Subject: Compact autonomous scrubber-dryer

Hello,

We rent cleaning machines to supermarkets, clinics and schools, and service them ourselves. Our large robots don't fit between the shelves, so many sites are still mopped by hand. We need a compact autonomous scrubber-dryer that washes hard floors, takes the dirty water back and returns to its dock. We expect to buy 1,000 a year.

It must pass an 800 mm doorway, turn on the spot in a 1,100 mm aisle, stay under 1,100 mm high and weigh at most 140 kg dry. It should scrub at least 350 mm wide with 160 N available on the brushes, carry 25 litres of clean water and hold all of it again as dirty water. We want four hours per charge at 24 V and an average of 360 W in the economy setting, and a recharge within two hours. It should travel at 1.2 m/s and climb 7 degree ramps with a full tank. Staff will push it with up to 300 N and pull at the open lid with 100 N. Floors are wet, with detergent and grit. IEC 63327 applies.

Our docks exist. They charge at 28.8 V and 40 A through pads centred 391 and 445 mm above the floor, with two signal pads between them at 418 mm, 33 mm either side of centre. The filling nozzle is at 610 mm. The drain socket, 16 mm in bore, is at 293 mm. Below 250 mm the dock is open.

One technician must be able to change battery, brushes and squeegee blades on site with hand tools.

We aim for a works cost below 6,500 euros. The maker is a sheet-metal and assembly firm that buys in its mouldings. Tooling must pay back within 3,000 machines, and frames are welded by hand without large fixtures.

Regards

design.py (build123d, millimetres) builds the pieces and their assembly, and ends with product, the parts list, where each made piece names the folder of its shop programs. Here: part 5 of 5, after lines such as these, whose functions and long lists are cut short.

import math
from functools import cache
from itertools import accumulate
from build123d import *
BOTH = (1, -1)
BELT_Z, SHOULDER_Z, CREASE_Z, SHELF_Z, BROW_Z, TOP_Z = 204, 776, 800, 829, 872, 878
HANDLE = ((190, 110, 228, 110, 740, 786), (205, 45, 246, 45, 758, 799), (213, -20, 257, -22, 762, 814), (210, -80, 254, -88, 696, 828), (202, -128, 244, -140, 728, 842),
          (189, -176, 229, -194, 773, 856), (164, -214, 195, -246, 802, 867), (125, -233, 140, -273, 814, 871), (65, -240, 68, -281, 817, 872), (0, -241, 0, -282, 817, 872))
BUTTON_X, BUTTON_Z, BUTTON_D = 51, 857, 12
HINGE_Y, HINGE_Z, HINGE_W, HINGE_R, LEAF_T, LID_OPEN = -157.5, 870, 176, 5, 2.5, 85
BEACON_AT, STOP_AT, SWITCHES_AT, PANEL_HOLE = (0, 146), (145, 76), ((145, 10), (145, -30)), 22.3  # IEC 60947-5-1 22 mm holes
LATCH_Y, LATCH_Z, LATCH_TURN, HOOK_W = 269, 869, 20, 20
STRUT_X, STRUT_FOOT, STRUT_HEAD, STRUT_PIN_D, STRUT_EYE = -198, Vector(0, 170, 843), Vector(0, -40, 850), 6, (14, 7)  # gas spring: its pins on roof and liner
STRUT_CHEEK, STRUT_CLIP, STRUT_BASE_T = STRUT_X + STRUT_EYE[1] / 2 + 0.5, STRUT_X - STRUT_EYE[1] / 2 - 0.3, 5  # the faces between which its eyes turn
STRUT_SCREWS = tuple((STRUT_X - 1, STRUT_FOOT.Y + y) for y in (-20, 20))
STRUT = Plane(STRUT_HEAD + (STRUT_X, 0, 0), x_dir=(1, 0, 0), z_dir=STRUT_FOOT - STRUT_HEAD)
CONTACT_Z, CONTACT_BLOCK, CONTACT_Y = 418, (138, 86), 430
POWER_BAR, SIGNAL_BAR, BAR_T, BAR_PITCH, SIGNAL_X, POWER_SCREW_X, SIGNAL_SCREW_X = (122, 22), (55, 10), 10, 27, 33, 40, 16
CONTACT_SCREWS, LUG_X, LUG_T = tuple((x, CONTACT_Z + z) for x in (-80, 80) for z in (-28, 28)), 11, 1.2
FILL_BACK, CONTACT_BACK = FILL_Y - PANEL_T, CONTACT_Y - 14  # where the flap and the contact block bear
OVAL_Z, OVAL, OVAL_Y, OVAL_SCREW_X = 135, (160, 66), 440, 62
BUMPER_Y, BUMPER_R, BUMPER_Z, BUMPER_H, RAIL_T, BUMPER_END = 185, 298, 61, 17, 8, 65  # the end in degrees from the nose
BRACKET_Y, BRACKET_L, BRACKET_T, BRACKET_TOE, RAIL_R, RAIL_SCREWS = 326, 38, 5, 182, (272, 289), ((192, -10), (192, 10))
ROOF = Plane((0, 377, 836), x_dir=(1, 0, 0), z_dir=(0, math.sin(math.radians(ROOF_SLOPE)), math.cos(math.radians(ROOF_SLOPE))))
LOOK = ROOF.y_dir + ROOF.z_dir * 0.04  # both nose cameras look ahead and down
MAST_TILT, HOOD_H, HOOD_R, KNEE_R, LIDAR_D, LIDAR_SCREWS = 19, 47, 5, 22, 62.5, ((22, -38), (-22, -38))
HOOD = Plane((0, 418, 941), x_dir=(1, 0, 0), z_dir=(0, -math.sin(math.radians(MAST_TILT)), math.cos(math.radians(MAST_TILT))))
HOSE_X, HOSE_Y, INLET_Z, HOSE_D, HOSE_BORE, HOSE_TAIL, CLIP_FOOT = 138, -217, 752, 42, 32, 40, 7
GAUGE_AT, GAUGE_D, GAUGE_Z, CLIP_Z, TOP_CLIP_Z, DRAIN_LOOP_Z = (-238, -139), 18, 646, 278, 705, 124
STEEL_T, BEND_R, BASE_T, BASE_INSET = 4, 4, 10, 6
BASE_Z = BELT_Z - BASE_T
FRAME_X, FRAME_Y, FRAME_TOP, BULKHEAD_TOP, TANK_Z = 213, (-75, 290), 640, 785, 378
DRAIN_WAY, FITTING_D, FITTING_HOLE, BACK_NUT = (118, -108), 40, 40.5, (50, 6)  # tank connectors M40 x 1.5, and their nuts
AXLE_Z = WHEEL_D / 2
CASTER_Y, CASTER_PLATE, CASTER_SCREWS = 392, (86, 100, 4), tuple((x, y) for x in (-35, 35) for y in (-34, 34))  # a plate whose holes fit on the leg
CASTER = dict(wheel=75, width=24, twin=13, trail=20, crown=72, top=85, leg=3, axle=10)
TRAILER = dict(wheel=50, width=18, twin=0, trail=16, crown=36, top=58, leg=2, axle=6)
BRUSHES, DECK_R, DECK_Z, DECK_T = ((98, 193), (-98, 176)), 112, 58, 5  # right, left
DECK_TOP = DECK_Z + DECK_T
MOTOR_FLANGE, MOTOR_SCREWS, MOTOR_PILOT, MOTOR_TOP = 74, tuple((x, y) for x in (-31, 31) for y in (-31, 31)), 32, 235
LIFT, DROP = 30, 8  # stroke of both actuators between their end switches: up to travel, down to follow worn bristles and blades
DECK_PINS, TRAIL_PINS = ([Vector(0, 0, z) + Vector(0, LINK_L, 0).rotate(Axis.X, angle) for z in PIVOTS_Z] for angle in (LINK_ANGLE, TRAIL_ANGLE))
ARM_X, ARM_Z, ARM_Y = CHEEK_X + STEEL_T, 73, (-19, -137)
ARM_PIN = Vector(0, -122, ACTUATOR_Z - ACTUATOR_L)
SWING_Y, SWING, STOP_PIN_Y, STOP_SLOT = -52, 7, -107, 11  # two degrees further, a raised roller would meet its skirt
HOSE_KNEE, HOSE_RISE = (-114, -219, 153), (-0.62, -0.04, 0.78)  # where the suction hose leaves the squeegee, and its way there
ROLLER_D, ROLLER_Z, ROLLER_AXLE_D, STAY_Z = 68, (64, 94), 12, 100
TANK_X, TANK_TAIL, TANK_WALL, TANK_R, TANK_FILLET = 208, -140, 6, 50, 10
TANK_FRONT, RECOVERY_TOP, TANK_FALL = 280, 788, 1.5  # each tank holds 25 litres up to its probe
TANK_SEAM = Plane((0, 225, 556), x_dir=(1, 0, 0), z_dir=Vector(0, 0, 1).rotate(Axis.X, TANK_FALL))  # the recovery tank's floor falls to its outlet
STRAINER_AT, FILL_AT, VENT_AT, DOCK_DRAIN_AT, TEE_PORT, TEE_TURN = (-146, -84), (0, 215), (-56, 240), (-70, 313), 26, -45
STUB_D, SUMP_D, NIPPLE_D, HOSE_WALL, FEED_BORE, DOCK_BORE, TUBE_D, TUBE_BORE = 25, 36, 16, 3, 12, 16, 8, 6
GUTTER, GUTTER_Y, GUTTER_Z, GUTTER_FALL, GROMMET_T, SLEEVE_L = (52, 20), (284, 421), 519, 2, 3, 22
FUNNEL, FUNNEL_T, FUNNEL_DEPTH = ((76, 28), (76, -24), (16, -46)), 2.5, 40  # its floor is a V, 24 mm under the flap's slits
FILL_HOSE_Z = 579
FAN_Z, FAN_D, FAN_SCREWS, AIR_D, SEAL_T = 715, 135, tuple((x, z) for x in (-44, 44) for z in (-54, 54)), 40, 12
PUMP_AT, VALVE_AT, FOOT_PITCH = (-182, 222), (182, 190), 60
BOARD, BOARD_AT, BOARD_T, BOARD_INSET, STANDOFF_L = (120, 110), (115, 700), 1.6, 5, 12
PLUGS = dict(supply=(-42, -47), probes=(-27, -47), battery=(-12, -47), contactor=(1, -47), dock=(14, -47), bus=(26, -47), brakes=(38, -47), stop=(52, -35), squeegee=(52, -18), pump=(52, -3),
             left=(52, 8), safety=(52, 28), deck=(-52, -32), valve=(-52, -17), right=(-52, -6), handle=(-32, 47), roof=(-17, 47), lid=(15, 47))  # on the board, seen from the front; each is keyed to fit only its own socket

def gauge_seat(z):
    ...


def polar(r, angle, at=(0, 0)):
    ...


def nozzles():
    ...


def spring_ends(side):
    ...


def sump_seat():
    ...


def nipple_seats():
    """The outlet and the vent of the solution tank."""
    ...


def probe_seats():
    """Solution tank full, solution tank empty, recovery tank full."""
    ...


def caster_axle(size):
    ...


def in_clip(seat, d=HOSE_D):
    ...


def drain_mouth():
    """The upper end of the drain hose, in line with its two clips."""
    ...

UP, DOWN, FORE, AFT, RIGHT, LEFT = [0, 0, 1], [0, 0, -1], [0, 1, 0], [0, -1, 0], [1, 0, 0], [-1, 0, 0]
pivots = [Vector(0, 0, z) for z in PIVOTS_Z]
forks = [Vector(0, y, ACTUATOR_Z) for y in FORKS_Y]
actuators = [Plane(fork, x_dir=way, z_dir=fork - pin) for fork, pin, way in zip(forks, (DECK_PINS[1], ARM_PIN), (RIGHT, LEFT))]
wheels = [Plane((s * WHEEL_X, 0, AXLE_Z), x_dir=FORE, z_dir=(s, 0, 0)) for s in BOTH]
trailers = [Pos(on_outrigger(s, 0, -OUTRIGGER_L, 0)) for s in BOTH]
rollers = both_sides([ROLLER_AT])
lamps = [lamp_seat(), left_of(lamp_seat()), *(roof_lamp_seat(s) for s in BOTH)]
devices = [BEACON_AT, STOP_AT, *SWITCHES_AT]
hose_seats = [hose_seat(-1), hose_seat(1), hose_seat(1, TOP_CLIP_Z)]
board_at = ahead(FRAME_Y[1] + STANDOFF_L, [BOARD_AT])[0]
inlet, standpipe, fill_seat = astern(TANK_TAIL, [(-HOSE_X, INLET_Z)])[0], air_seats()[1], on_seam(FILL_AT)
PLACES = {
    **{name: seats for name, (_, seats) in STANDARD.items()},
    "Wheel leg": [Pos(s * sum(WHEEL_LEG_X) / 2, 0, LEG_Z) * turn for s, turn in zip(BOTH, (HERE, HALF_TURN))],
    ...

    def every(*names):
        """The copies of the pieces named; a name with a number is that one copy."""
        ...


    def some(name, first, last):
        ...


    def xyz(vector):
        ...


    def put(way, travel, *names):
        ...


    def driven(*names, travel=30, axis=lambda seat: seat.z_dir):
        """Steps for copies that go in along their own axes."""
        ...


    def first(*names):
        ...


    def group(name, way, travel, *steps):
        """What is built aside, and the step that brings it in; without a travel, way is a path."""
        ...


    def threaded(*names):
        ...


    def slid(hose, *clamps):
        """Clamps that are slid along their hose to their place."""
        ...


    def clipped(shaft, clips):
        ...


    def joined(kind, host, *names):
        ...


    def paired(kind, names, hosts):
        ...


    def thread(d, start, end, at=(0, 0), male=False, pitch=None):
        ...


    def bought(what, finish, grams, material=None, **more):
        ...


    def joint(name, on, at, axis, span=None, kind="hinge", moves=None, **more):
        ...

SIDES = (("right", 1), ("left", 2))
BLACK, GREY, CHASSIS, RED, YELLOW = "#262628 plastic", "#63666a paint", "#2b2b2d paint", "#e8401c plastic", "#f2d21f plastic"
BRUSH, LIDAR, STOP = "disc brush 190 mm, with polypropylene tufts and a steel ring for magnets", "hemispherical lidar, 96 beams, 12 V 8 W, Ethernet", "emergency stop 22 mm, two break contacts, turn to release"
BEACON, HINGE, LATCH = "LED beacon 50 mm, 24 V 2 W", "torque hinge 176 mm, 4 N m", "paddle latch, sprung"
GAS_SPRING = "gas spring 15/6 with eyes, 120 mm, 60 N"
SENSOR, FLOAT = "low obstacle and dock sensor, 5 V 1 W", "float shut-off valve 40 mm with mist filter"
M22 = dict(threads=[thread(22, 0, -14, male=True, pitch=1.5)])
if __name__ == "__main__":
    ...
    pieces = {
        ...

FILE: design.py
        "Suction hose": bought("corrugated suction hose 32 mm, upper length", "#202022 rubber", 210, "TPU"), "Squeegee hose": bought("corrugated suction hose 32 mm, lower length", "#202022 rubber", 50, "TPU"),
        "Drain hose": bought("corrugated drain hose 32 mm", "#202022 rubber", 380, "TPU"),
        "Drain cap": bought("drain hose plug 32 mm", "#1c1c1e rubber", 35, "rubber EPDM"), "Level tube": bought("clear hose 12 x 18 mm", "clear", 95, "TPU"),
        "Hose clip": bought("pipe clip 42 mm", BLACK, 8, "PA6"), "Tube clip": bought("pipe clip 18 mm", "#c8cacc plastic", 4, "PA6"),
        "Safety edge": bought("pressure-sensitive safety edge with end caps and 8k2 end resistor", "#1c1c1e rubber", 150, "rubber EPDM"),

        "Lidar": bought(LIDAR, CHASSIS, 220), "Lidar dome": bought(LIDAR, "#101216 plastic", 30),
        "Depth camera": bought("depth camera, USB, 5 V 2.5 W", "#101216 plastic", 70), "Colour camera": bought("colour camera, USB, 5 V 1 W", "#101216 plastic", 15),
        "Low sensor": bought(SENSOR, BLACK, 70), "Low sensor eye": bought(SENSOR, "#e4e6e8 plastic", 6),
        "Light": bought("LED module, blue, 24 V 0.5 W", "white plastic", 3),
        "Screen": bought("touch screen 10.1 inch, 12 V 8 W, with speaker and microphone", "#08080a plastic", 620),
        "Beacon base": bought(BEACON, "#4a4c4e plastic", 30, **M22), "Beacon lens": bought(BEACON, "#f0a30a plastic", 45),
        "Stop collar": bought(STOP, YELLOW, 35, **M22), "Stop button": bought(STOP, RED, 12),
        "Switch": bought("latching push switch 22 mm, 24 V 5 A", "stainless steel", 30, **M22), "Legend plate": bought("legend plate 22 mm", YELLOW, 1, "PC"),
        "Panel nut": bought("panel nut M22 x 1.5", BLACK, 3, "PA6", threads=[thread(22, 0, 5, pitch=1.5)]),
        "Handle button": bought("snap-in push button 12 mm, 5 V", YELLOW, 5),
        "Hinge leaf": bought(HINGE, CHASSIS, 150, "stainless steel 304"), "Hinge flap": bought(HINGE, CHASSIS, 120, "stainless steel 304"),
        "Strut tube": bought(GAS_SPRING, CHASSIS, 80, "steel"), "Strut rod": bought(GAS_SPRING, "chrome", 45, "steel"),
        "Strut pin": bought("knurled clinch pin 6 mm with clip groove", "stainless steel", 4, "stainless steel 304"),
        "Strut bracket": bought("gas spring bracket with 6 mm pin", "zinc steel", 42, "steel", threads=[thread(5, SHELF_Z, SHELF_Z + STRUT_BASE_T, at) for at in STRUT_SCREWS]),
        "Latch base": bought(LATCH, BLACK, 70, "zinc"), "Latch paddle": bought(LATCH, "chrome", 130, "zinc"),
    }

    bodies = {
        "frame": every("Base plate"),
        **{f"{side} wheel": every(f"Wheel rotor-{k}", f"Tyre-{k}") for side, k in SIDES},
        "caster": every("Caster fork"), "caster wheel": every("Caster wheel"),
        "lower link": ["Lift link-1", *some("Bush", 1, 4)], "upper link": ["Lift link-2", *some("Bush", 5, 8)],
        "lower trail link": ["Trail link-1", *some("Bush", 9, 12)], "upper trail link": ["Trail link-2", *some("Bush", 13, 16)],
        "deck": every("Deck plate", "Deck tower", "Deck shaft", "Brush motor", "Motor screw", "Fringe", "Fringe screw", "Nozzle", *some("Clip", 1, 4)),
        **{f"{side} brush": [*(f"{name}-{k}" for name in ("Brush spindle", "Brush hub", "Hub screw", "Brush disc", "Brush ring", "Bristles")), *some("Magnet", 4 * k - 3, 4 * k)] for side, k in SIDES},
        "deck actuator": ["Actuator case-1"], "deck rod": ["Actuator rod-1"], "squeegee actuator": ["Actuator case-2"], "squeegee rod": ["Actuator rod-2"],
        "squeegee arm": every("Squeegee arm", "Swing pin", "Swing shim", "Swing nut", "Glide pad", "Link shaft", *some("Arm shaft", 3, 4), *some("Clip", 5, 6), *some("Clip", 11, 14)),
        "squeegee": every("Carrier", "Stop screw", "Beam", "Front blade", "Rear blade", "Port elbow", "Squeegee hose", "Retainer", "Retainer screw", "Clamp knob", "Outrigger", "Outrigger screw", "Trailer stem", "Trailer nut", "Star knob", "Roller axle",
                          "Stay post", "Roller stay", "Stay screw", "Roller nut", "Dome nut", *some("Bush", 17, 18), *some("Spring post", 3, 4)),
        **{f"{side} {body}": [f"{name}-{k}"] for side, k in SIDES for body, name in (("roller", "Roller"), ("trailer", "Trailer fork"), ("trailer wheel", "Trailer wheel"))},
        "lid": every("Lid", "Lid insert", "Lid screw", "Lid liner", "Liner screw", "Lid gasket", "Console", "Screen", "Beacon base", "Beacon lens", "Stop collar", "Switch", "Legend plate", "Panel nut", "Hinge flap", "Latch base",
                     "Strut pin", "Strut clip-2"),
        "strut rod": every("Strut rod"), "strut tube": every("Strut tube"),
        "latch": every("Latch paddle"), "stop button": every("Stop button"),
    }

    joints = [
        *(joint(f"{side} wheel", "frame", wheels[k - 1].origin, RIGHT) for side, k in SIDES),
        joint("caster", "frame", (0, CASTER_Y, CASTER["top"]), UP), joint("caster wheel", "caster", caster_axle(CASTER) + Vector(0, CASTER_Y), RIGHT),
        joint("lower link", "frame", pivots[0], RIGHT), joint("upper link", "frame", pivots[1], RIGHT), joint("deck", "lower link", DECK_PINS[0], RIGHT),
        joint("deck actuator", "frame", forks[0], RIGHT), joint("deck lift", "deck actuator", DECK_PINS[1], xyz(actuators[0].z_dir), [-DROP, LIFT], "slide", "deck rod"),
        *(joint(f"{side} brush", "deck", (*BRUSHES[k - 1], DECK_Z), UP) for side, k in SIDES),
        joint("lower trail link", "frame", pivots[0], RIGHT), joint("upper trail link", "frame", pivots[1], RIGHT), joint("squeegee arm", "lower trail link", TRAIL_PINS[0], RIGHT),
        joint("squeegee actuator", "frame", forks[1], RIGHT), joint("squeegee lift", "squeegee actuator", ARM_PIN, UP, [-DROP, LIFT], "slide", "squeegee rod"),
        joint("squeegee swing", "squeegee arm", (0, SWING_Y, ARM_Z), UP, [-SWING, SWING], moves="squeegee"),
        *(joint(f"{side} roller", "squeegee", (*rollers[k - 1], ROLLER_Z[0]), UP) for side, k in SIDES),
        *(joint(f"{side} trailer", "squeegee", trailers[k - 1].position + Vector(0, 0, TRAILER["top"]), UP) for side, k in SIDES),
        *(joint(f"{side} trailer wheel", f"{side} trailer", PLACES["Trailer wheel"][k - 1].origin, RIGHT) for side, k in SIDES),
        joint("lid", "frame", (0, HINGE_Y, HINGE_Z), RIGHT, [0, LID_OPEN], after={"latch": LATCH_TURN}, holds_by=every("Hinge leaf", "Hinge flap")),  # the gas spring bears most of its weight
        joint("strut rod", "frame", STRUT_FOOT + (STRUT_X, 0, 0), RIGHT),
        joint("strut tube", "strut rod", STRUT.origin, xyz(-STRUT.z_dir), kind="slide"),  # its stroke is that of the bought gas spring
        joint("latch", "lid", (0, LATCH_Y, LATCH_Z), LEFT, [0, LATCH_TURN], holds_by=every("Latch base", "Latch paddle")),
        joint("stop button", "lid", (*STOP_AT, TOP_Z), DOWN, [0, 4], "slide", holds_by=every("Stop collar", "Stop button")),
    ]

    joins = [
        *joined("weld", "Base plate", "Wheel leg", "Caster leg", "Pivot cheek", "Band bracket", "Battery rail", "Frame side", "Bulkhead"),  # MIG fillets
        *joined("weld", "Shelf", "Frame side"), *joined("weld", "Bulkhead", "Frame side", "Shelf", "Drip shield"), *joined("weld", "Deck plate", "Deck tower"),
        *joined("weld", "Handle top", "Handle bottom"),  # hot-plate weld
        *joined("press", "Lift link-1", *some("Bush", 1, 4)), *joined("press", "Lift link-2", *some("Bush", 5, 8)), *joined("press", "Trail link-1", *some("Bush", 9, 12)),
        *joined("press", "Trail link-2", *some("Bush", 13, 16)), *joined("press", "Carrier", *some("Bush", 17, 18)), *joined("press", "Squeegee arm", "Glide pad"),
        *paired("press", ["Dowel"], ["Wheel leg-1"] * 2 + ["Wheel leg-2"] * 2),
        *paired("snap", ["Clip"], [shaft for shaft in every("Deck shaft", "Link shaft", "Arm shaft", "Fork shaft") for _ in BOTH]),
        *joined("glue", "Brush hub-1", *some("Magnet", 1, 4)), *joined("glue", "Brush hub-2", *some("Magnet", 5, 8)), *paired("magnet", ["Magnet"], ["Brush ring-1"] * 4 + ["Brush ring-2"] * 4),
        *joined("press", "Bulkhead", "Standoff"), *joined("press", "Beam", "Port elbow"), *joined("snap", "Base plate", "Base grommet"), *joined("snap", "Bulkhead", "Bulkhead grommet", "Slot grommet"),
        *joined("weld", "Solution tank", "Fill elbow", "Nipple", *some("Tank insert", 1, 4)), *joined("weld", "Recovery tank", "Sump nipple", *some("Tank insert", 5, 8)), *joined("weld", "Body", "Level elbow"),  # spin welds
        *paired("snap", ["Probe grommet", "Air grommet", "Mouth seal"], ["Solution tank"] * 2 + ["Recovery tank"] * 3),
        *paired("press", ["Level sensor", "Inlet elbow", "Debris basket"], ["Probe grommet", "Air grommet", "Air grommet"]),
        *joined("glue", "Fan", "Fan seal"), *joined("press", "Lid liner", "Strut pin"), *paired("snap", ["Strut clip"], ["Strut bracket", "Strut pin"]),
        *joined("press", "Body", "Body insert", "Panel insert"), *joined("press", "Roof", "Keeper insert"), *joined("press", "Handle top", "Hinge insert"), *joined("press", "Lid", "Lid insert"),
        *joined("snap", "Handle top", "Handle button"), *joined("snap", "Front panel", "Push rivet"), *joined("glue", "Handle top", "Pod right", "Pod left"), *joined("glue", "Roof", "Visor", "Handle top"),
        *paired("glue", ["Depth camera", "Colour camera"], ["Sensor housing", "Pod right", "Pod left", "Sensor housing"]),  # sealing foam tape under their bezels
        *paired("glue", ["Lens", "Light"], ["Side panel right", "Side panel left", "Visor", "Visor", "Lens"]),
        *paired("crimp", ["Bristles"], ["Brush disc"]), *paired("press", ["Brush ring"], ["Brush disc"]),
        *joined("glue", "Beacon base", "Beacon lens"),
        *paired("glue", ["Screen", "Lid gasket", "Safety edge"], ["Console", "Lid liner", "Bumper rail"]),
        *(pair for name, *spigots in (("Fill hose", "Fill elbow", "Fill funnel"), ("Suction hose", "Inlet elbow"), ("Squeegee hose", "Port elbow"), ("Sump hose", "Sump nipple", "Drain tee"),
                                      ("Drain hose", "Drain tee", "Drain cap"), ("Dock hose", "Drain tee", "Dock valve"), ("Feed hose", "Nipple-1", "Strainer"), ("Level tube", "Level elbow", "Strainer"),
                                      ("Exhaust hose", "Fan")) for pair in joined("press", name, *spigots)),
        *paired("clamp", ["Hose clamp", "Drain clamp", "Dock clamp", "Tube clamp"], ["Sump hose", "Sump hose", "Exhaust hose", "Fill hose", "Drain hose", *["Dock hose"] * 2, *["Feed hose"] * 2, "Level tube"]),
        *paired("clamp", ["Hose clip", "Tube clip"], ["Suction hose", "Drain hose", "Drain hose", "Level tube"]),
    ]

    lid_steps = group("lid", [[0, -6, 0], [0, 0, 120]], None, first("Lid"), driven("Lid insert"),
                      group("console", UP, 40, first("Console"), put(UP, 30, "Screen", "Legend plate"), put(UP, 40, "Switch"), put(UP, 40, "Beacon base", "Beacon lens"), put(UP, 40, "Stop collar", "Stop button"), driven("Panel nut")),
                      put(UP, 70, "Latch base", "Latch paddle"), put(AFT, 30, "Hinge flap", "Hinge leaf"), driven("Lid screw"),
                      group("liner", DOWN, 40, first("Lid liner"), put(RIGHT, 20, "Strut pin"), group("strut", LEFT, 30, first("Strut tube", "Strut rod"), put(RIGHT, 20, "Strut bracket")), put(DOWN, 15, "Strut clip")),
                      driven("Liner screw"), put(DOWN, 20, "Lid gasket"))
    # Body, roof, mast, handle and lid go on as one. The battery slides out behind the right side panel; only a tank needs the body off.
    order = [
        *first("Base plate"), *put(DOWN, 40, "Wheel leg", "Caster leg", "Pivot cheek", "Band bracket"), *put(UP, 20, "Battery rail"),
        *group("frame", UP, 40, first("Shelf"), put(RIGHT, 20, "Frame side-1"), put(LEFT, 20, "Frame side-2"), put(FORE, 20, "Bulkhead"), put(Vector(FORE).rotate(Axis.X, GUTTER_FALL), 30, "Drip shield")),
        *put(DOWN, 30, "Dowel"), *put(AFT, 30, "Standoff"), *[{"put": [copy], "path": [[0, 0, 20], [0, -420, 0]]} for copy in every("Pump", "Water valve")], *driven("Foot screw"),
        *put(DOWN, 50, "Strainer"), *driven("Strainer screw"), *put(UP, 50, "Drain tee"), *put(DOWN, 40, "Back nut-1"),
        *driven("Base grommet", "Slot grommet"), *put(FORE, 20, "Bulkhead grommet"),
        *(step for k, name in ((1, "deck"), (2, "squeegee")) for step in group(f"{name} actuator", DOWN, 220, first(f"Actuator case-{k}", f"Actuator rod-{k}"), put(UP, 40, f"Actuator fork-{k}"), clipped(f"Fork shaft-{k}", 13 + 2 * k))),
        *driven("Fork screw"),
        *(step for k, level in ((2, "upper"), (1, "lower")) for step in (
            *group(f"{level} link", DOWN, 120, first(f"Lift link-{k}"), driven(*some("Bush", 4 * k - 3, 4 * k))),
            *group(f"{level} trail link", DOWN, 120, first(f"Trail link-{k}"), driven(*some("Bush", 4 * k + 5, 4 * k + 8))), *clipped(f"Arm shaft-{k}", 2 * k + 5))),
        *group("squeegee arm", DOWN, 140, first("Squeegee arm"), driven("Glide pad"), group("carrier", DOWN, 30, first("Carrier"), driven(*some("Bush", 17, 18), "Stop screw", *some("Spring post", 3, 4))),
               put(DOWN, 20, "Swing shim"), put(DOWN, 70, "Swing pin"), put(UP, 20, "Swing nut")),
        *clipped("Arm shaft-3", 11), *clipped("Arm shaft-4", 13), *clipped("Link shaft-1", 5),
        *group("deck", DOWN, 200, first("Deck plate"), put(UP, 30, "Deck tower"), driven("Nozzle"), *(put(UP, 40, f"Brush motor-{k}", f"Brush spindle-{k}") for k in (1, 2)), driven("Motor screw"),
               put(DOWN, 30, "Fringe"), driven("Fringe screw"), *(group(f"{side} hub", DOWN, 30, first(f"Brush hub-{k}"), put(DOWN, 15, *some("Magnet", 4 * k - 3, 4 * k))) for side, k in SIDES), driven("Hub screw")),
        *clipped("Deck shaft-1", 1), *clipped("Deck shaft-2", 3),
        *put(FORE, 30, "Control board", "Computer", "Wheel driver", "Brush driver", "Converter", "Radio", "Safety relay", "Contactor", "Fuse block", "Charge diode", "Charge plug"),
        *driven("Board screw", *every("Unit screw")[:-2], travel=150),
        *group("solution tank", UP, 440, first("Solution tank"), driven(*some("Tank insert", 1, 4), "Nipple", *some("Probe grommet", 1, 2)), driven(*some("Level sensor", 1, 2)), put(fill_seat.z_dir, 20, "Fill elbow")),
        *group("recovery tank", UP, 280, first("Recovery tank"), driven(*some("Tank insert", 5, 8), "Probe grommet-3"), driven("Level sensor-3"), put(AFT, 30, "Air grommet"), put(sump_seat().z_dir, 20, "Sump nipple"),
               group("float valve", [[0, -78, 0], [0, 0, 150]], None, first("Float valve", "Float"), put(FORE, 30, "Pipe gasket")), put(FORE, 20, "Back nut-2"),
               [{"put": every("Debris basket"), "path": [[0, 62, 0], [40, 0, 0], [0, 0, 130]]}], threaded("Mouth seal")),
        *put(UP, 200, *some("Tank shim", 1, 4)), *put(UP, 60, *some("Tank shim", 5, 8)), *driven("Tank washer"), *driven("Tank screw"),
        *threaded("Sump hose", "Feed hose", "Dock hose"), *slid("Sump hose", *some("Hose clamp", 1, 2)), *slid("Feed hose", *some("Tube clamp", 1, 2)), *slid("Dock hose", "Dock clamp"),
        *group("fan", UP, 700, first("Fan"), put(AFT, 20, "Fan seal"), group("exhaust", DOWN, 30, first("Exhaust hose"), put(UP, 20, "Hose clamp-3"))), *driven("Fan screw"),
        *group("body", UP, 640, first("Body"), driven("Body insert", "Panel insert"),
               group("roof", UP, 130, first("Roof"), driven("Keeper insert"), put(UP, 20, "Keeper"), driven("Keeper screw"),
                     group("visor", ROOF.z_dir, 30, first("Visor"), *(group(f"roof lamp {k}", lamps[k - 1].z_dir, 15, first(f"Lens-{k}"), put(-lamps[k - 1].z_dir, 10, f"Light-{k}")) for k in (3, 4))),
                     group("sensor head", ROOF.z_dir, 80, first("Sensor housing"), put(LOOK.normalized(), 30, "Depth camera-1", "Colour camera"),
                           group("mast", UP, 20, first("Mast"), put(-HOOD.z_dir, 45, "Lidar", "Lidar dome"), driven("Lidar screw", travel=16)), put(DOWN, 20, "Mast plate"), driven("Mast screw", travel=20)),
                     driven("Housing screw"),
                     group("handle", AFT, 340, first("Handle top"), put(DOWN, 40, "Handle bottom"), driven("Hinge insert", "Handle button")), driven("Bridge screw"),
                     lid_steps, put(UP, 20, "Hinge cover"), driven("Hinge screw", "Strut washer"), driven("Strut screw")),
               driven("Roof screw")),
        *driven("Body screw", travel=200), *put(FORE, 160, "Dock valve"), *driven(*every("Unit screw")[-2:], travel=160),
        *put(RIGHT, 460, "Battery"), *driven("Battery screw", travel=60),
        *(step for (side, k), way in zip(SIDES, (RIGHT, LEFT)) for step in (
            *group(f"{side} pod", way, 60, first(f"Pod {side}"), driven(f"Depth camera-{k + 1}")),
            *group(f"{side} panel", way, 60, first(f"Side panel {side}"), group(f"{side} lamp", way, 15, first(f"Lens-{k}"), put(-Vector(way), 10, f"Light-{k}"))))),
        *group("front panel", FORE, 230, first("Front panel"), driven("Push rivet"), put(AFT, 30, "Fill flap"), put(AFT, 30, "Fill funnel"), driven("Funnel screw"), group("fill hose", AFT, 40, first("Fill hose"), put(FORE, 20, "Hose clamp-4")),
               group("contacts", AFT, 40, first("Contact block"), put(FORE, 20, "Power contact", "Signal contact"), driven("Contact screw", "Cable lug"), driven("Lug screw")), driven("Block screw")),
        *driven("Panel screw", "Side screw"),
        *put(AFT, 100, "Inlet elbow"), *put(gauge_seat(GAUGE_Z).z_dir, 20, "Level elbow"), *driven("Hose clip"), *put(gauge_seat(CLIP_Z).z_dir, 20, "Tube clip"), *driven("Clip screw"),
        *group("band", FORE, 180, first("Band"), put(FORE, 30, "Low sensor", "Low sensor eye"), driven("Sensor screw")), *driven("Band screw", travel=50),
        *group("bumper", DOWN, 30, first("Bumper rail"), put(FORE, 60, "Safety edge")), *driven("Rail screw"),
        *(step for (side, k), way in zip(SIDES, (RIGHT, LEFT)) for step in group(f"{side} skirt", way, 90, first(f"Skirt {side}"), put(-Vector(way), 30, f"Skirt hanger-{k}", *some("Skirt stay", 2 * k - 1, 2 * k)),
                                                                            driven(*some("Skirt screw", 6 * k - 5, 6 * k)))),
        *driven("Hanger screw", "Skirt stay screw"),
        *put(DOWN, 30, *some("Axle block", 1, 2)), *(step for k in (1, 2) for step in put(DOWN, 130, f"Wheel stator-{k}", f"Wheel rotor-{k}", f"Tyre-{k}")), *put(DOWN, 30, *some("Axle block", 3, 4)), *driven("Axle screw", travel=60),
        *put(DOWN, 60, "Caster plate", "Caster fork", "Caster wheel"), *driven("Caster screw", travel=100),
        *(step for k in (1, 2) for step in put(DOWN, 40, f"Brush disc-{k}", f"Brush ring-{k}", f"Bristles-{k}")),
        *driven(*some("Spring post", 1, 2), travel=90), *put(DOWN, 80, "Centring spring"),
        *group("squeegee", DOWN, 130, first("Beam"), put(DOWN, 60, "Front blade", "Rear blade"), put(DOWN, 40, "Retainer"), driven("Retainer screw"),
               *(group(f"{side} outrigger", UP, 90, first(f"Trailer stem-{k}", f"Trailer fork-{k}", f"Trailer wheel-{k}"), *(put(UP, 30, f"{name}-{k}") for name in ("Trailer nut", "Outrigger", "Star knob"))) for side, k in SIDES),
               driven("Outrigger screw", "Stay post", "Roller axle"), put(UP, 60, "Roller"), put(UP, 30, "Roller stay"), driven("Stay screw", "Roller nut"), driven("Dome nut")),
        *driven("Clamp knob"), *put(UP, 20, "Port elbow"), *threaded("Squeegee hose", "Suction hose", "Drain hose", "Level tube"),
        *slid("Drain hose", "Drain clamp"), *slid("Level tube", "Tube clamp-3"), *put(drain_mouth().z_dir, 24, "Drain cap"),
    ]

    def cable(d, finish, *way):
        """A run through points; a body's name among them holds for the points after it."""
        body, stations = "frame", []
        for item in way:
            body = item if isinstance(item, str) else body
            stations += [] if isinstance(item, str) else [(body, Vector(item))]
        legs = [(b[1] - a[1]).normalized() for a, b in zip(stations, stations[1:])]
        return {"d": d, "finish": finish, "through": [[body, xyz(point), xyz((before + after).normalized())] for (body, point), before, after in zip(stations, legs[:1] + legs, legs + legs[-1:])]}

    def beside(side, *points):
        return [(side * x, y, z) for x, y, z in points]

    def plug(name, aside=0):
        """The last stretch of a cable, to its plug on the control board."""
        x, y, z = board_at.from_local_coords((*PLUGS[name], BOARD_T + 9))
        return (x + aside, y + 16, z + math.copysign(14, z - BOARD_AT[1] - 20)), (x + aside, y, z)

    # Supply rails
    #   24 V battery (28.8 V when full), 80 A main fuse: 10 mm2 leads to the fuse block with its minus bar, and on to the drivers. The chassis carries no current.
    #     The on-off switch on the console works the battery's remote input: switched off, every rail is dead.
    #   28.8 V, 40 A from the dock: through a plug, the ideal diode and a 50 A fuse, so that the contacts in the nose are dead off the dock. The leads have a loop, to take the panel off.
    #   24 V drives, 100 A contactor: wheel driver (2 x 15 A, 30 A peak, with the brakes' outputs); brush driver (two brushes of 8 A, fan of 13 A).
    #   24 V control, 5 A fuse, two cores: control board, with fuses of its own for lights (1 A), brake release (1.5 A) and the stop rail (4 A).
    #   24 V stop rail, through both contacts of the safety relay: bridges of both actuators (1.4 A at most), pump (1.5 A fuse), contactor coil and both valves (1 A fuse).
    #   12 V converter, 10 A fuse, two cores: computer, modem, lidar and screen. 5 V: the computer's USB ports for cameras and low sensor, the board's regulator for the rest.
    # Signals
    #   Each wheel's cable holds its phases, Hall sensors, encoder and brake; each actuator's its motor and potentiometer. RS-485 joins computer, board and drivers; the lidar is on Ethernet.
    #   The safety relay watches both contacts of the stop button, the safety edge's end resistor and the contactor's mirror contact. It opens the stop rail and the wheel driver's
    #   safe-torque-off, and stays open until it is reset from the screen. The board reads the stop rail, and the computer stays on.
    #   While the robot is stopped, holding both handle buttons frees the brakes from the control rail; with a flat battery, the lever on each wheel does.
    #   The three level probes, handle buttons, mode switch and signal contacts go to the board's inputs. The lid's harness fans out from the screen's case.
    PLUS, LEAD, TUBE = "red rubber", "black rubber", "#9cc8e6 plastic"
    lug_y, battery_x = CONTACT_Y - 14, FRAME_X + STEEL_T + 20
    cables = [
        cable(7, PLUS, (battery_x, 50, 345), (247, 62, 338), (243, 110, 328), (222, 172, 322), (176, 235, 320), (168, 285, 318), (168, 312, 316), (160, 318, 298), (158, 316, 285)),
        cable(7, LEAD, (battery_x, 72, 345), (246, 84, 344), (241, 122, 338), (222, 182, 333), (184, 240, 333), (178, 280, 333), (179, 308, 331), (177, 316, 308), (174, 316, 285)),
        cable(3, LEAD, (battery_x, 62, 354), (243, 70, 356), (238, 125, 349), (220, 190, 345), (186, 245, 346), (180, 295, 346), (188, 334, 410), (188, 344, 590), *plug("battery")),
        cable(7, LEAD, (166, 304, 285), (167, 306, 330), (170, 312, 440), (170, 312, 472)),
        cable(7, PLUS, (100, 312, 268), (80, 314, 262), (45, 320, 240), (-50, 322, 240), (-90, 324, 258), (-112, 324, 262)),
        cable(7, PLUS, (-130, 312, 298), (-130, 312, 380), (-130, 312, 472)),
        *(cable(7, finish, (-40, 312, z), (40, 312, z)) for finish, z in ((PLUS, 495), (LEAD, 507))),
        cable(7, PLUS, (LUG_X, lug_y, CONTACT_Z - BAR_PITCH), (6, 396, 386), (-50, 374, 366), (-112, 362, 305), (-106, 360, 244), (-40, 358, 222), (24, 346, 220), (46, 330, 220), (48, 312, 220)),
        cable(7, PLUS, (73, 304, 238), (86, 310, 240), (100, 310, 240)), cable(7, LEAD, (62, 304, 248), (66, 305, 266), (82, 306, 278), (100, 308, 278)),
        cable(7, PLUS, (120, 306, 245), (120, 306, 255)),
        cable(7, LEAD, (LUG_X, lug_y, CONTACT_Z + BAR_PITCH), (6, 396, 440), (-58, 376, 400), (-124, 366, 315), (-118, 370, 240), (-40, 370, 231), (34, 356, 231), (60, 332, 231), (62, 312, 231)),
        cable(6, LEAD, (136, 310, 285), (136, 312, 320), (142, 334, 420), (142, 336, 596), (100, 336, 622), (-20, 330, 672), (-66, 320, 722), (-85, 310, 738), (-103, 308, 738)),
        cable(6, LEAD, (146, 306, 285), (148, 308, 330), (154, 334, 420), (152, 336, 600), *plug("supply")),
        cable(5, LEAD, (-103, 308, 726), (-86, 310, 722), (-76, 322, 680), (-112, 332, 610), (-112, 334, 540), (-80, 334, 480), (-78, 332, 460)),
        cable(4, LEAD, (-120, 318, 660), (-120, 336, 650), (-118, 342, 612), (-112, 343, 540), (-92, 342, 480), (-90, 342, 460)),
        cable(4, LEAD, (62, 331, 460), (66, 331, 478), (110, 331, 530), (112, 330, 590), *plug("bus")),
        cable(4, LEAD, (-20, 310, 460), (-20, 310, 470), (-28, 310, 482), (-40, 310, 484)), cable(4, LEAD, (20, 310, 460), (20, 310, 470), (28, 310, 482), (40, 310, 484)),
        cable(4, LEAD, (-112, 340, 285), (-95, 342, 290), (-60, 368, 322), (60, 366, 335), (132, 346, 420), (132, 346, 600), *plug("contactor", -3)),
        cable(4, LEAD, (28, 345, 300), (60, 348, 305), (126, 352, 380), (138, 353, 440), (138, 353, 600), *plug("contactor", 3)),
        *(cable(3, LEAD, (s * SIGNAL_X + SIGNAL_SCREW_X, 423, CONTACT_Z), (s * SIGNAL_X + 20, 402, 420), (124 + s * 3, 364, 470), (124 + s * 3, 358, 600), *plug("dock", s * 1.5)) for s in BOTH),
        # safety relay: to the board, the contactor's mirror contact, the wheel driver and the safety edge; the board's brake release
        cable(6, LEAD, (10, 318, 728), (14, 334, 734), *plug("safety")), cable(5, LEAD, (10, 318, 698), (16, 334, 692), *plug("stop")),
        cable(4, LEAD, (-24, 308, 685), (-26, 312, 664), (-80, 350, 606), (-122, 354, 540), (-126, 354, 400), (-150, 340, 320), (-152, 338, 298)),
        cable(4, LEAD, (6, 308, 685), (8, 308, 655), (40, 308, 622), (66, 308, 596), (68, 308, 568)), cable(4, LEAD, (82, 310, 568), (82, 314, 600), *plug("brakes")),
        cable(3, LEAD, (*polar(RAIL_R[1], 60, (0, BUMPER_Y)), BUMPER_Z + 6), (136, 420, 72), (114, 350, 140), (112, 331, 185), (112, 331, 215), (150, 350, 300), (166, 352, 420), (160, 352, 590), (60, 344, 626),
              (-4, 320, 660), (-8, 310, 685)),
        # wheels, brushes, actuators, pump, valve and fan
        cable(6, LEAD, (118, 0, AXLE_Z), (110, 1, 75), (98, 22, 82), (102, 62, 115), (150, 114, 166), (158, 122, 194), (158, 122, 215), (158, 160, 300), (168, 255, 343), (170, 298, 345), (180, 316, 378), (180, 314, 472)),
        cable(6, LEAD, (-118, 0, AXLE_Z), (-110, 1, 75), (-98, 22, 82), (-102, 62, 115), (-150, 114, 166), (-158, 122, 194), (-158, 122, 215), (-152, 150, 300), (-166, 215, 330), (-168, 265, 324), (-168, 305, 320), (-150, 372, 322), (0, 392, 340), (140, 372, 420),
              (150, 345, 486), (150, 324, 492)),
        cable(6, LEAD, "deck", (*BRUSHES[0], MOTOR_TOP), (98, 191, 255), "frame", (84, 150, 335), (20, 140, 358), (-70, 190, 360), (-156, 262, 356), (-167, 292, 356), (-168, 314, 386), (-156, 312, 472)),
        cable(6, LEAD, "deck", (*BRUSHES[1], MOTOR_TOP), (-99, 174, 255), "frame", (-120, 165, 328), (-160, 225, 343), (-178, 292, 342), (-180, 316, 378), (-170, 312, 472)),
        cable(4, LEAD, "deck actuator", *(actuators[0].from_local_coords((x, 0, -39)) for x in (60, 76)), "frame", (130, 215, 350), (184, 284, 354), (190, 303, 362), (196, 314, 400), (197, 314, 580), (186, 324, 628), *plug("deck")),
        cable(4, LEAD, "squeegee actuator", *(actuators[1].from_local_coords((x, 0, -39)) for x in (60, 78)), "frame", (-165, -114, 330), (-200, -80, 340), (-203, 0, 347), (-202, 100, 352), (-194, 288, 356), (-196, 312, 394), (-197, 314, 580), (-180, 334, 628),
              (-60, 338, 686), (20, 340, 678), *plug("squeegee")),
        cable(4, LEAD, (-182, 262, 262), (-184, 264, 284), (-190, 276, 314), (-192, 300, 330), (-203, 318, 400), (-203, 320, 580), (-182, 342, 630), (-60, 344, 682), (20, 346, 686), *plug("pump")),
        cable(4, LEAD, (*VALVE_AT, 276), (183, 194, 292), (192, 250, 315), (193, 298, 322), (203, 318, 400), (203, 320, 580), (188, 330, 640), *plug("valve")),
        cable(6, LEAD, (-46, 260, FAN_Z), (-58, 260, 700), (-58, 262, 650), (-45, 276, 625), (-42.5, 292, 622), (-46, 312, 620), (-100, 318, 620), (-158, 314, 604), (-166, 312, 568)),
        # sensors, lights, buttons and the lid
        cable(4, LEAD, HOOD.from_local_coords((0, -LIDAR_D / 2, 14)), (0, 369, 938.5), (0, 355, 941), (0, 349, 925), (0, 351, 880), (0, 355, 800), (-30, 350, 720), (-108, 350, 610), (-110, 350, 540), (-60, 342, 478), (-56, 340, 460)),
        cable(4, LEAD, (0, 418, 803.2), (0, 404, 812), (6, 378, 812), (8, 366, 785), (60, 352, 690), (112, 340, 610), (112, 340, 530), (80, 339, 478), (76, 339, 460)),
        cable(4, LEAD, (0, 432.6, 836), (0, 415, 843), (-6, 382, 830), (-8, 368, 785), (-40, 358, 715), (-110, 358, 615), (-110, 358, 530), (-46, 344, 476), (-42, 341, 460)),
        *(cable(4, LEAD, *beside(s, (258.5, -84.5, 780.5), (248, -90, 783), (232, -92, 783), (220, -66, 776), (222, 20, 755), (222, 240, 750), (208, 300, 748), (172, 336, 690), (164, 344, 600), (150, 342, 450), (120, 332, 440), (100, 330, 440))) for s in BOTH),
        *(cable(3, LEAD, *beside(s, (BUTTON_X, -264.4, 852.5), (62, -256, 849), (130, -252, 842), (180, -229, 836), (210, -184, 825), (230, -136, 808), (244, -108, 790), (231, -96, 786), (217, -70, 783), (220, 20, 764), (220, 240, 760), (204, 300, 762)),
                (s * 170, 330, 778), *([(0, 332, 780)] if s < 0 else []), *plug("handle", s * 2)) for s in BOTH),
        *(cable(3, LEAD, seat.offset(-2.4).origin, seat.offset(-16).origin, (s * 78, 350, 795), (s * 30 + 50, 338, 774), *plug("roof", s * 2)) for s, seat in zip(BOTH, lamps[2:])),
        cable(3, LEAD, lamps[0].offset(-2.4).origin, (246, 34, 307), (230, 80, 307), (226, 280, 330), (210, 318, 400), (208, 322, 580), (190, 334, 650), *plug("right")),
        cable(3, LEAD, lamps[1].offset(-2.4).origin, (-246, 34, 307), (-230, 80, 307), (-226, 280, 330), (-210, 318, 400), (-208, 324, 580), (-186, 346, 634), (-60, 350, 690), (20, 344, 716), *plug("left")),
        cable(3, LEAD, probe_seats()[0].offset(14).origin, (-36, 198, 590), (-36, 255, 616), (-37, 292, 621), (-30, 316, 625), (60, 336, 618), *plug("probes", -4)),
        cable(3, LEAD, probe_seats()[1].offset(14).origin, (152, 204, 350), (172, 245, 352), (177, 294, 358), (184, 326, 410), (180, 340, 590), *plug("probes", 4)),
        cable(3, LEAD, probe_seats()[2].offset(14).origin, (230, 212, 728), (224, 265, 728), (213, 298, 724), (186, 336, 686), (160, 340, 632), *plug("probes")),
        cable(4, LEAD, (0, OVAL_Y - 22, OVAL_Z), (2, 360, 135), (30, 322, 140), (92, 320, 160), (107, 329, 188), (107, 329, 215), (80, 330, 300), (70, 325, 318), (70, 325, 330)),
        cable(8, LEAD, "lid", (-66, -30, 854.5), (-65, -42, 848), (-58, -70, 846), (-26, -110, 847), (-6, -120, 834), "frame", (70, -120, 814), (165, -110, 814), (210, -55, 814), (212, 150, 814), (180, 262, 814), (92, 325, 822), (62, 350, 796),
              (84, 342, 766), *plug("lid")),
        cable(6, LEAD, "lid", (-50, -30, 854.5), (-46, -62, 847), (-18, -106, 845), (7, -120, 834), "frame", (72, -130, 808), (168, -120, 807), (208, -82, 807), (220, -40, 807), (222, 20, 807), (222, 150, 807), (212, 220, 807), (186, 268, 807), (100, 330, 812), (74, 354, 796),
              (96, 356, 740), (117, 349, 610), (117, 347, 520), (97, 342, 478), (93, 340, 460)),
        *(cable(3, LEAD, "lid", (x, y, TOP_Z - 30), *((x * part, y * part, z) for part, z in ((0.95, 843), (0.85, 841), (0.55, 843), (0.42, 849), (0.4, 854.5)))) for x, y in devices),
        # water: strainer, pump, valve and both brush hubs; the tank's vent; the free bend of the suction hose
        cable(TUBE_D, TUBE, (-114, -84, 178), (-104, -81, 178), (-97, -58, 180), (-98, 45, 182), (-135, 72, 172), (-174, 108, 166), (-186, 134, 188), (-186, 135, 208), (-190, 142, 233), (-194, 160, 240)),
        cable(TUBE_D, TUBE, (-170, 160, 240), (-164, 138, 244), (-135, 119, 252), (0, 115, 266), (135, 117, 250), (174, 126, 234), (182, 158, 227)),
        cable(TUBE_D, TUBE, (174, 222, 227), (170, 244, 228), (138, 258, 232), (108, 248, 212), "deck", (98, 241, 110), (*nozzles()[0], DECK_TOP + 18)),
        cable(TUBE_D, TUBE, (190, 222, 227), (186, 254, 230), (130, 268, 246), (70, 238, 244), (20, 232, 240), (-50, 240, 236), (-92, 238, 208), "deck", (-98, 225, 110), (*nozzles()[1], DECK_TOP + 18)),
        cable(FEED_BORE + 4, TUBE, *(nipple_seats()[1].offset(z).origin for z in (26, 100))),
        cable(HOSE_D - 4, "#202022 rubber", "squeegee", HOSE_KNEE, Vector(HOSE_KNEE) + Vector(HOSE_RISE) * 5, "frame", *(in_clip(hose_seats[0]) - Vector(0, 0, HOSE_TAIL + z) for z in (5, 0))),
    ]


    product = {
        "name": "Compact autonomous scrubber-dryer", "yearly": 1000, "pieces": pieces, "bodies": bodies, "joins": joins, "joints": joints,
        "loops": [{"between": [body, other], "at": xyz(at), "axis": RIGHT} for body, other, at in (("upper link", "deck", DECK_PINS[1]), ("deck rod", "deck", DECK_PINS[1]), ("squeegee rod", "squeegee arm", ARM_PIN),
                                                                                          ("upper trail link", "squeegee arm", TRAIL_PINS[1]), ("strut tube", "lid", STRUT.origin))],
        "stops": [*({"joint": "squeegee swing", "at": s * SWING, "between": every("Stop screw", "Squeegee arm")} for s in BOTH),
                  {"joint": "lid", "at": LID_OPEN, "between": every("Strut rod", "Strut tube")}, {"joint": "stop button", "at": 4, "between": every("Stop button", "Stop collar")}],
        "springs": [{"copy": f"Centring spring-{k}", "from": ["frame", xyz(a)], "to": ["squeegee", xyz(b)]} for k, (a, b) in enumerate(map(spring_ends, BOTH), 1)],
        "drives": [*({"joint": f"{side} wheel", "by": [f"Wheel stator-{k}", f"Wheel rotor-{k}"], "rated": 10, "peak": 25, "speed": 1070, "brake": True} for side, k in SIDES),
                   *({"joint": f"{side} brush", "by": [f"Brush motor-{k}", f"Brush spindle-{k}"], "rated": 4, "peak": 8, "speed": 1620} for side, k in SIDES),
                   *({"joint": f"{name} lift", "by": [f"Actuator case-{k}", f"Actuator rod-{k}"], "rated": 250, "peak": 300, "speed": 10, "brake": True}
                     for name, k in (("deck", 1), ("squeegee", 2)))],

        "tools": [{"on": "Solution tank-1", "at": [0, (TANK_FRONT + TANK_TAIL) / 2, (TANK_Z + TANK_SEAM.origin.Z) / 2], "payload_kg": 25}],
        "rolls": {"along": FORE, "wheels": [*([f"{side} wheel", f"Tyre-{k}"] for side, k in SIDES), ["caster wheel", *every("Caster wheel")], *([f"{side} trailer wheel", f"Trailer wheel-{k}"] for side, k in SIDES)]},
        "cables": cables, "order": order,
        "spec": {"grams": 127000, "size": [682, 765, 1000], "volts": 24, "watts": 360, "run_hours": 4,
                 "loads": [{"on": "Handle top-1", "newtons": 300, "way": FORE, "at": [0, HANDLE[-1][3], BUTTON_Z]}, {"joint": "lid", "newtons": 100}],
                 "flows": [{"of": "water", "bar": 0.003, "in": [FILL_AT[0], FILL_BACK - FUNNEL_DEPTH - 10, FILL_HOSE_Z], "out": xyz(fill_seat.offset(-3).origin), "bore": 26},  # 24 mm of head pass 8 l/min
                           {"of": "water", "bar": 0.06, "in": xyz(sump_seat().offset(-3).origin), "out": [*DRAIN_WAY, BASE_Z - 36], "bore": 26},
                           {"of": "air", "bar": 0.08, "in": xyz(in_clip(hose_seats[0]) - Vector(0, 0, HOSE_TAIL - 5)), "out": [-HOSE_X, TANK_TAIL + 5, INLET_Z], "bore": 26}]},
        "show": [{"move": {"deck lift": LIFT, "squeegee lift": LIFT}, "seconds": 0.8}, {"move": {"deck lift": 0, "squeegee lift": 0}, "seconds": 0.8},
                 {"move": {"roll": 500, "right brush": 1620, "left brush": -1620, "squeegee swing": SWING - 1}, "seconds": 1.5, "steady": True},
                 {"move": {"roll": 1000, "right brush": 3240, "left brush": -3240, "squeegee swing": 0}, "seconds": 1.5, "steady": True},
                 {"move": {"latch": LATCH_TURN}, "seconds": 0.4}, {"move": {"lid": LID_OPEN - 5}, "seconds": 1}, {"move": {"lid": 0}, "seconds": 0.8}, {"move": {"latch": 0}, "seconds": 0.3}],
    }
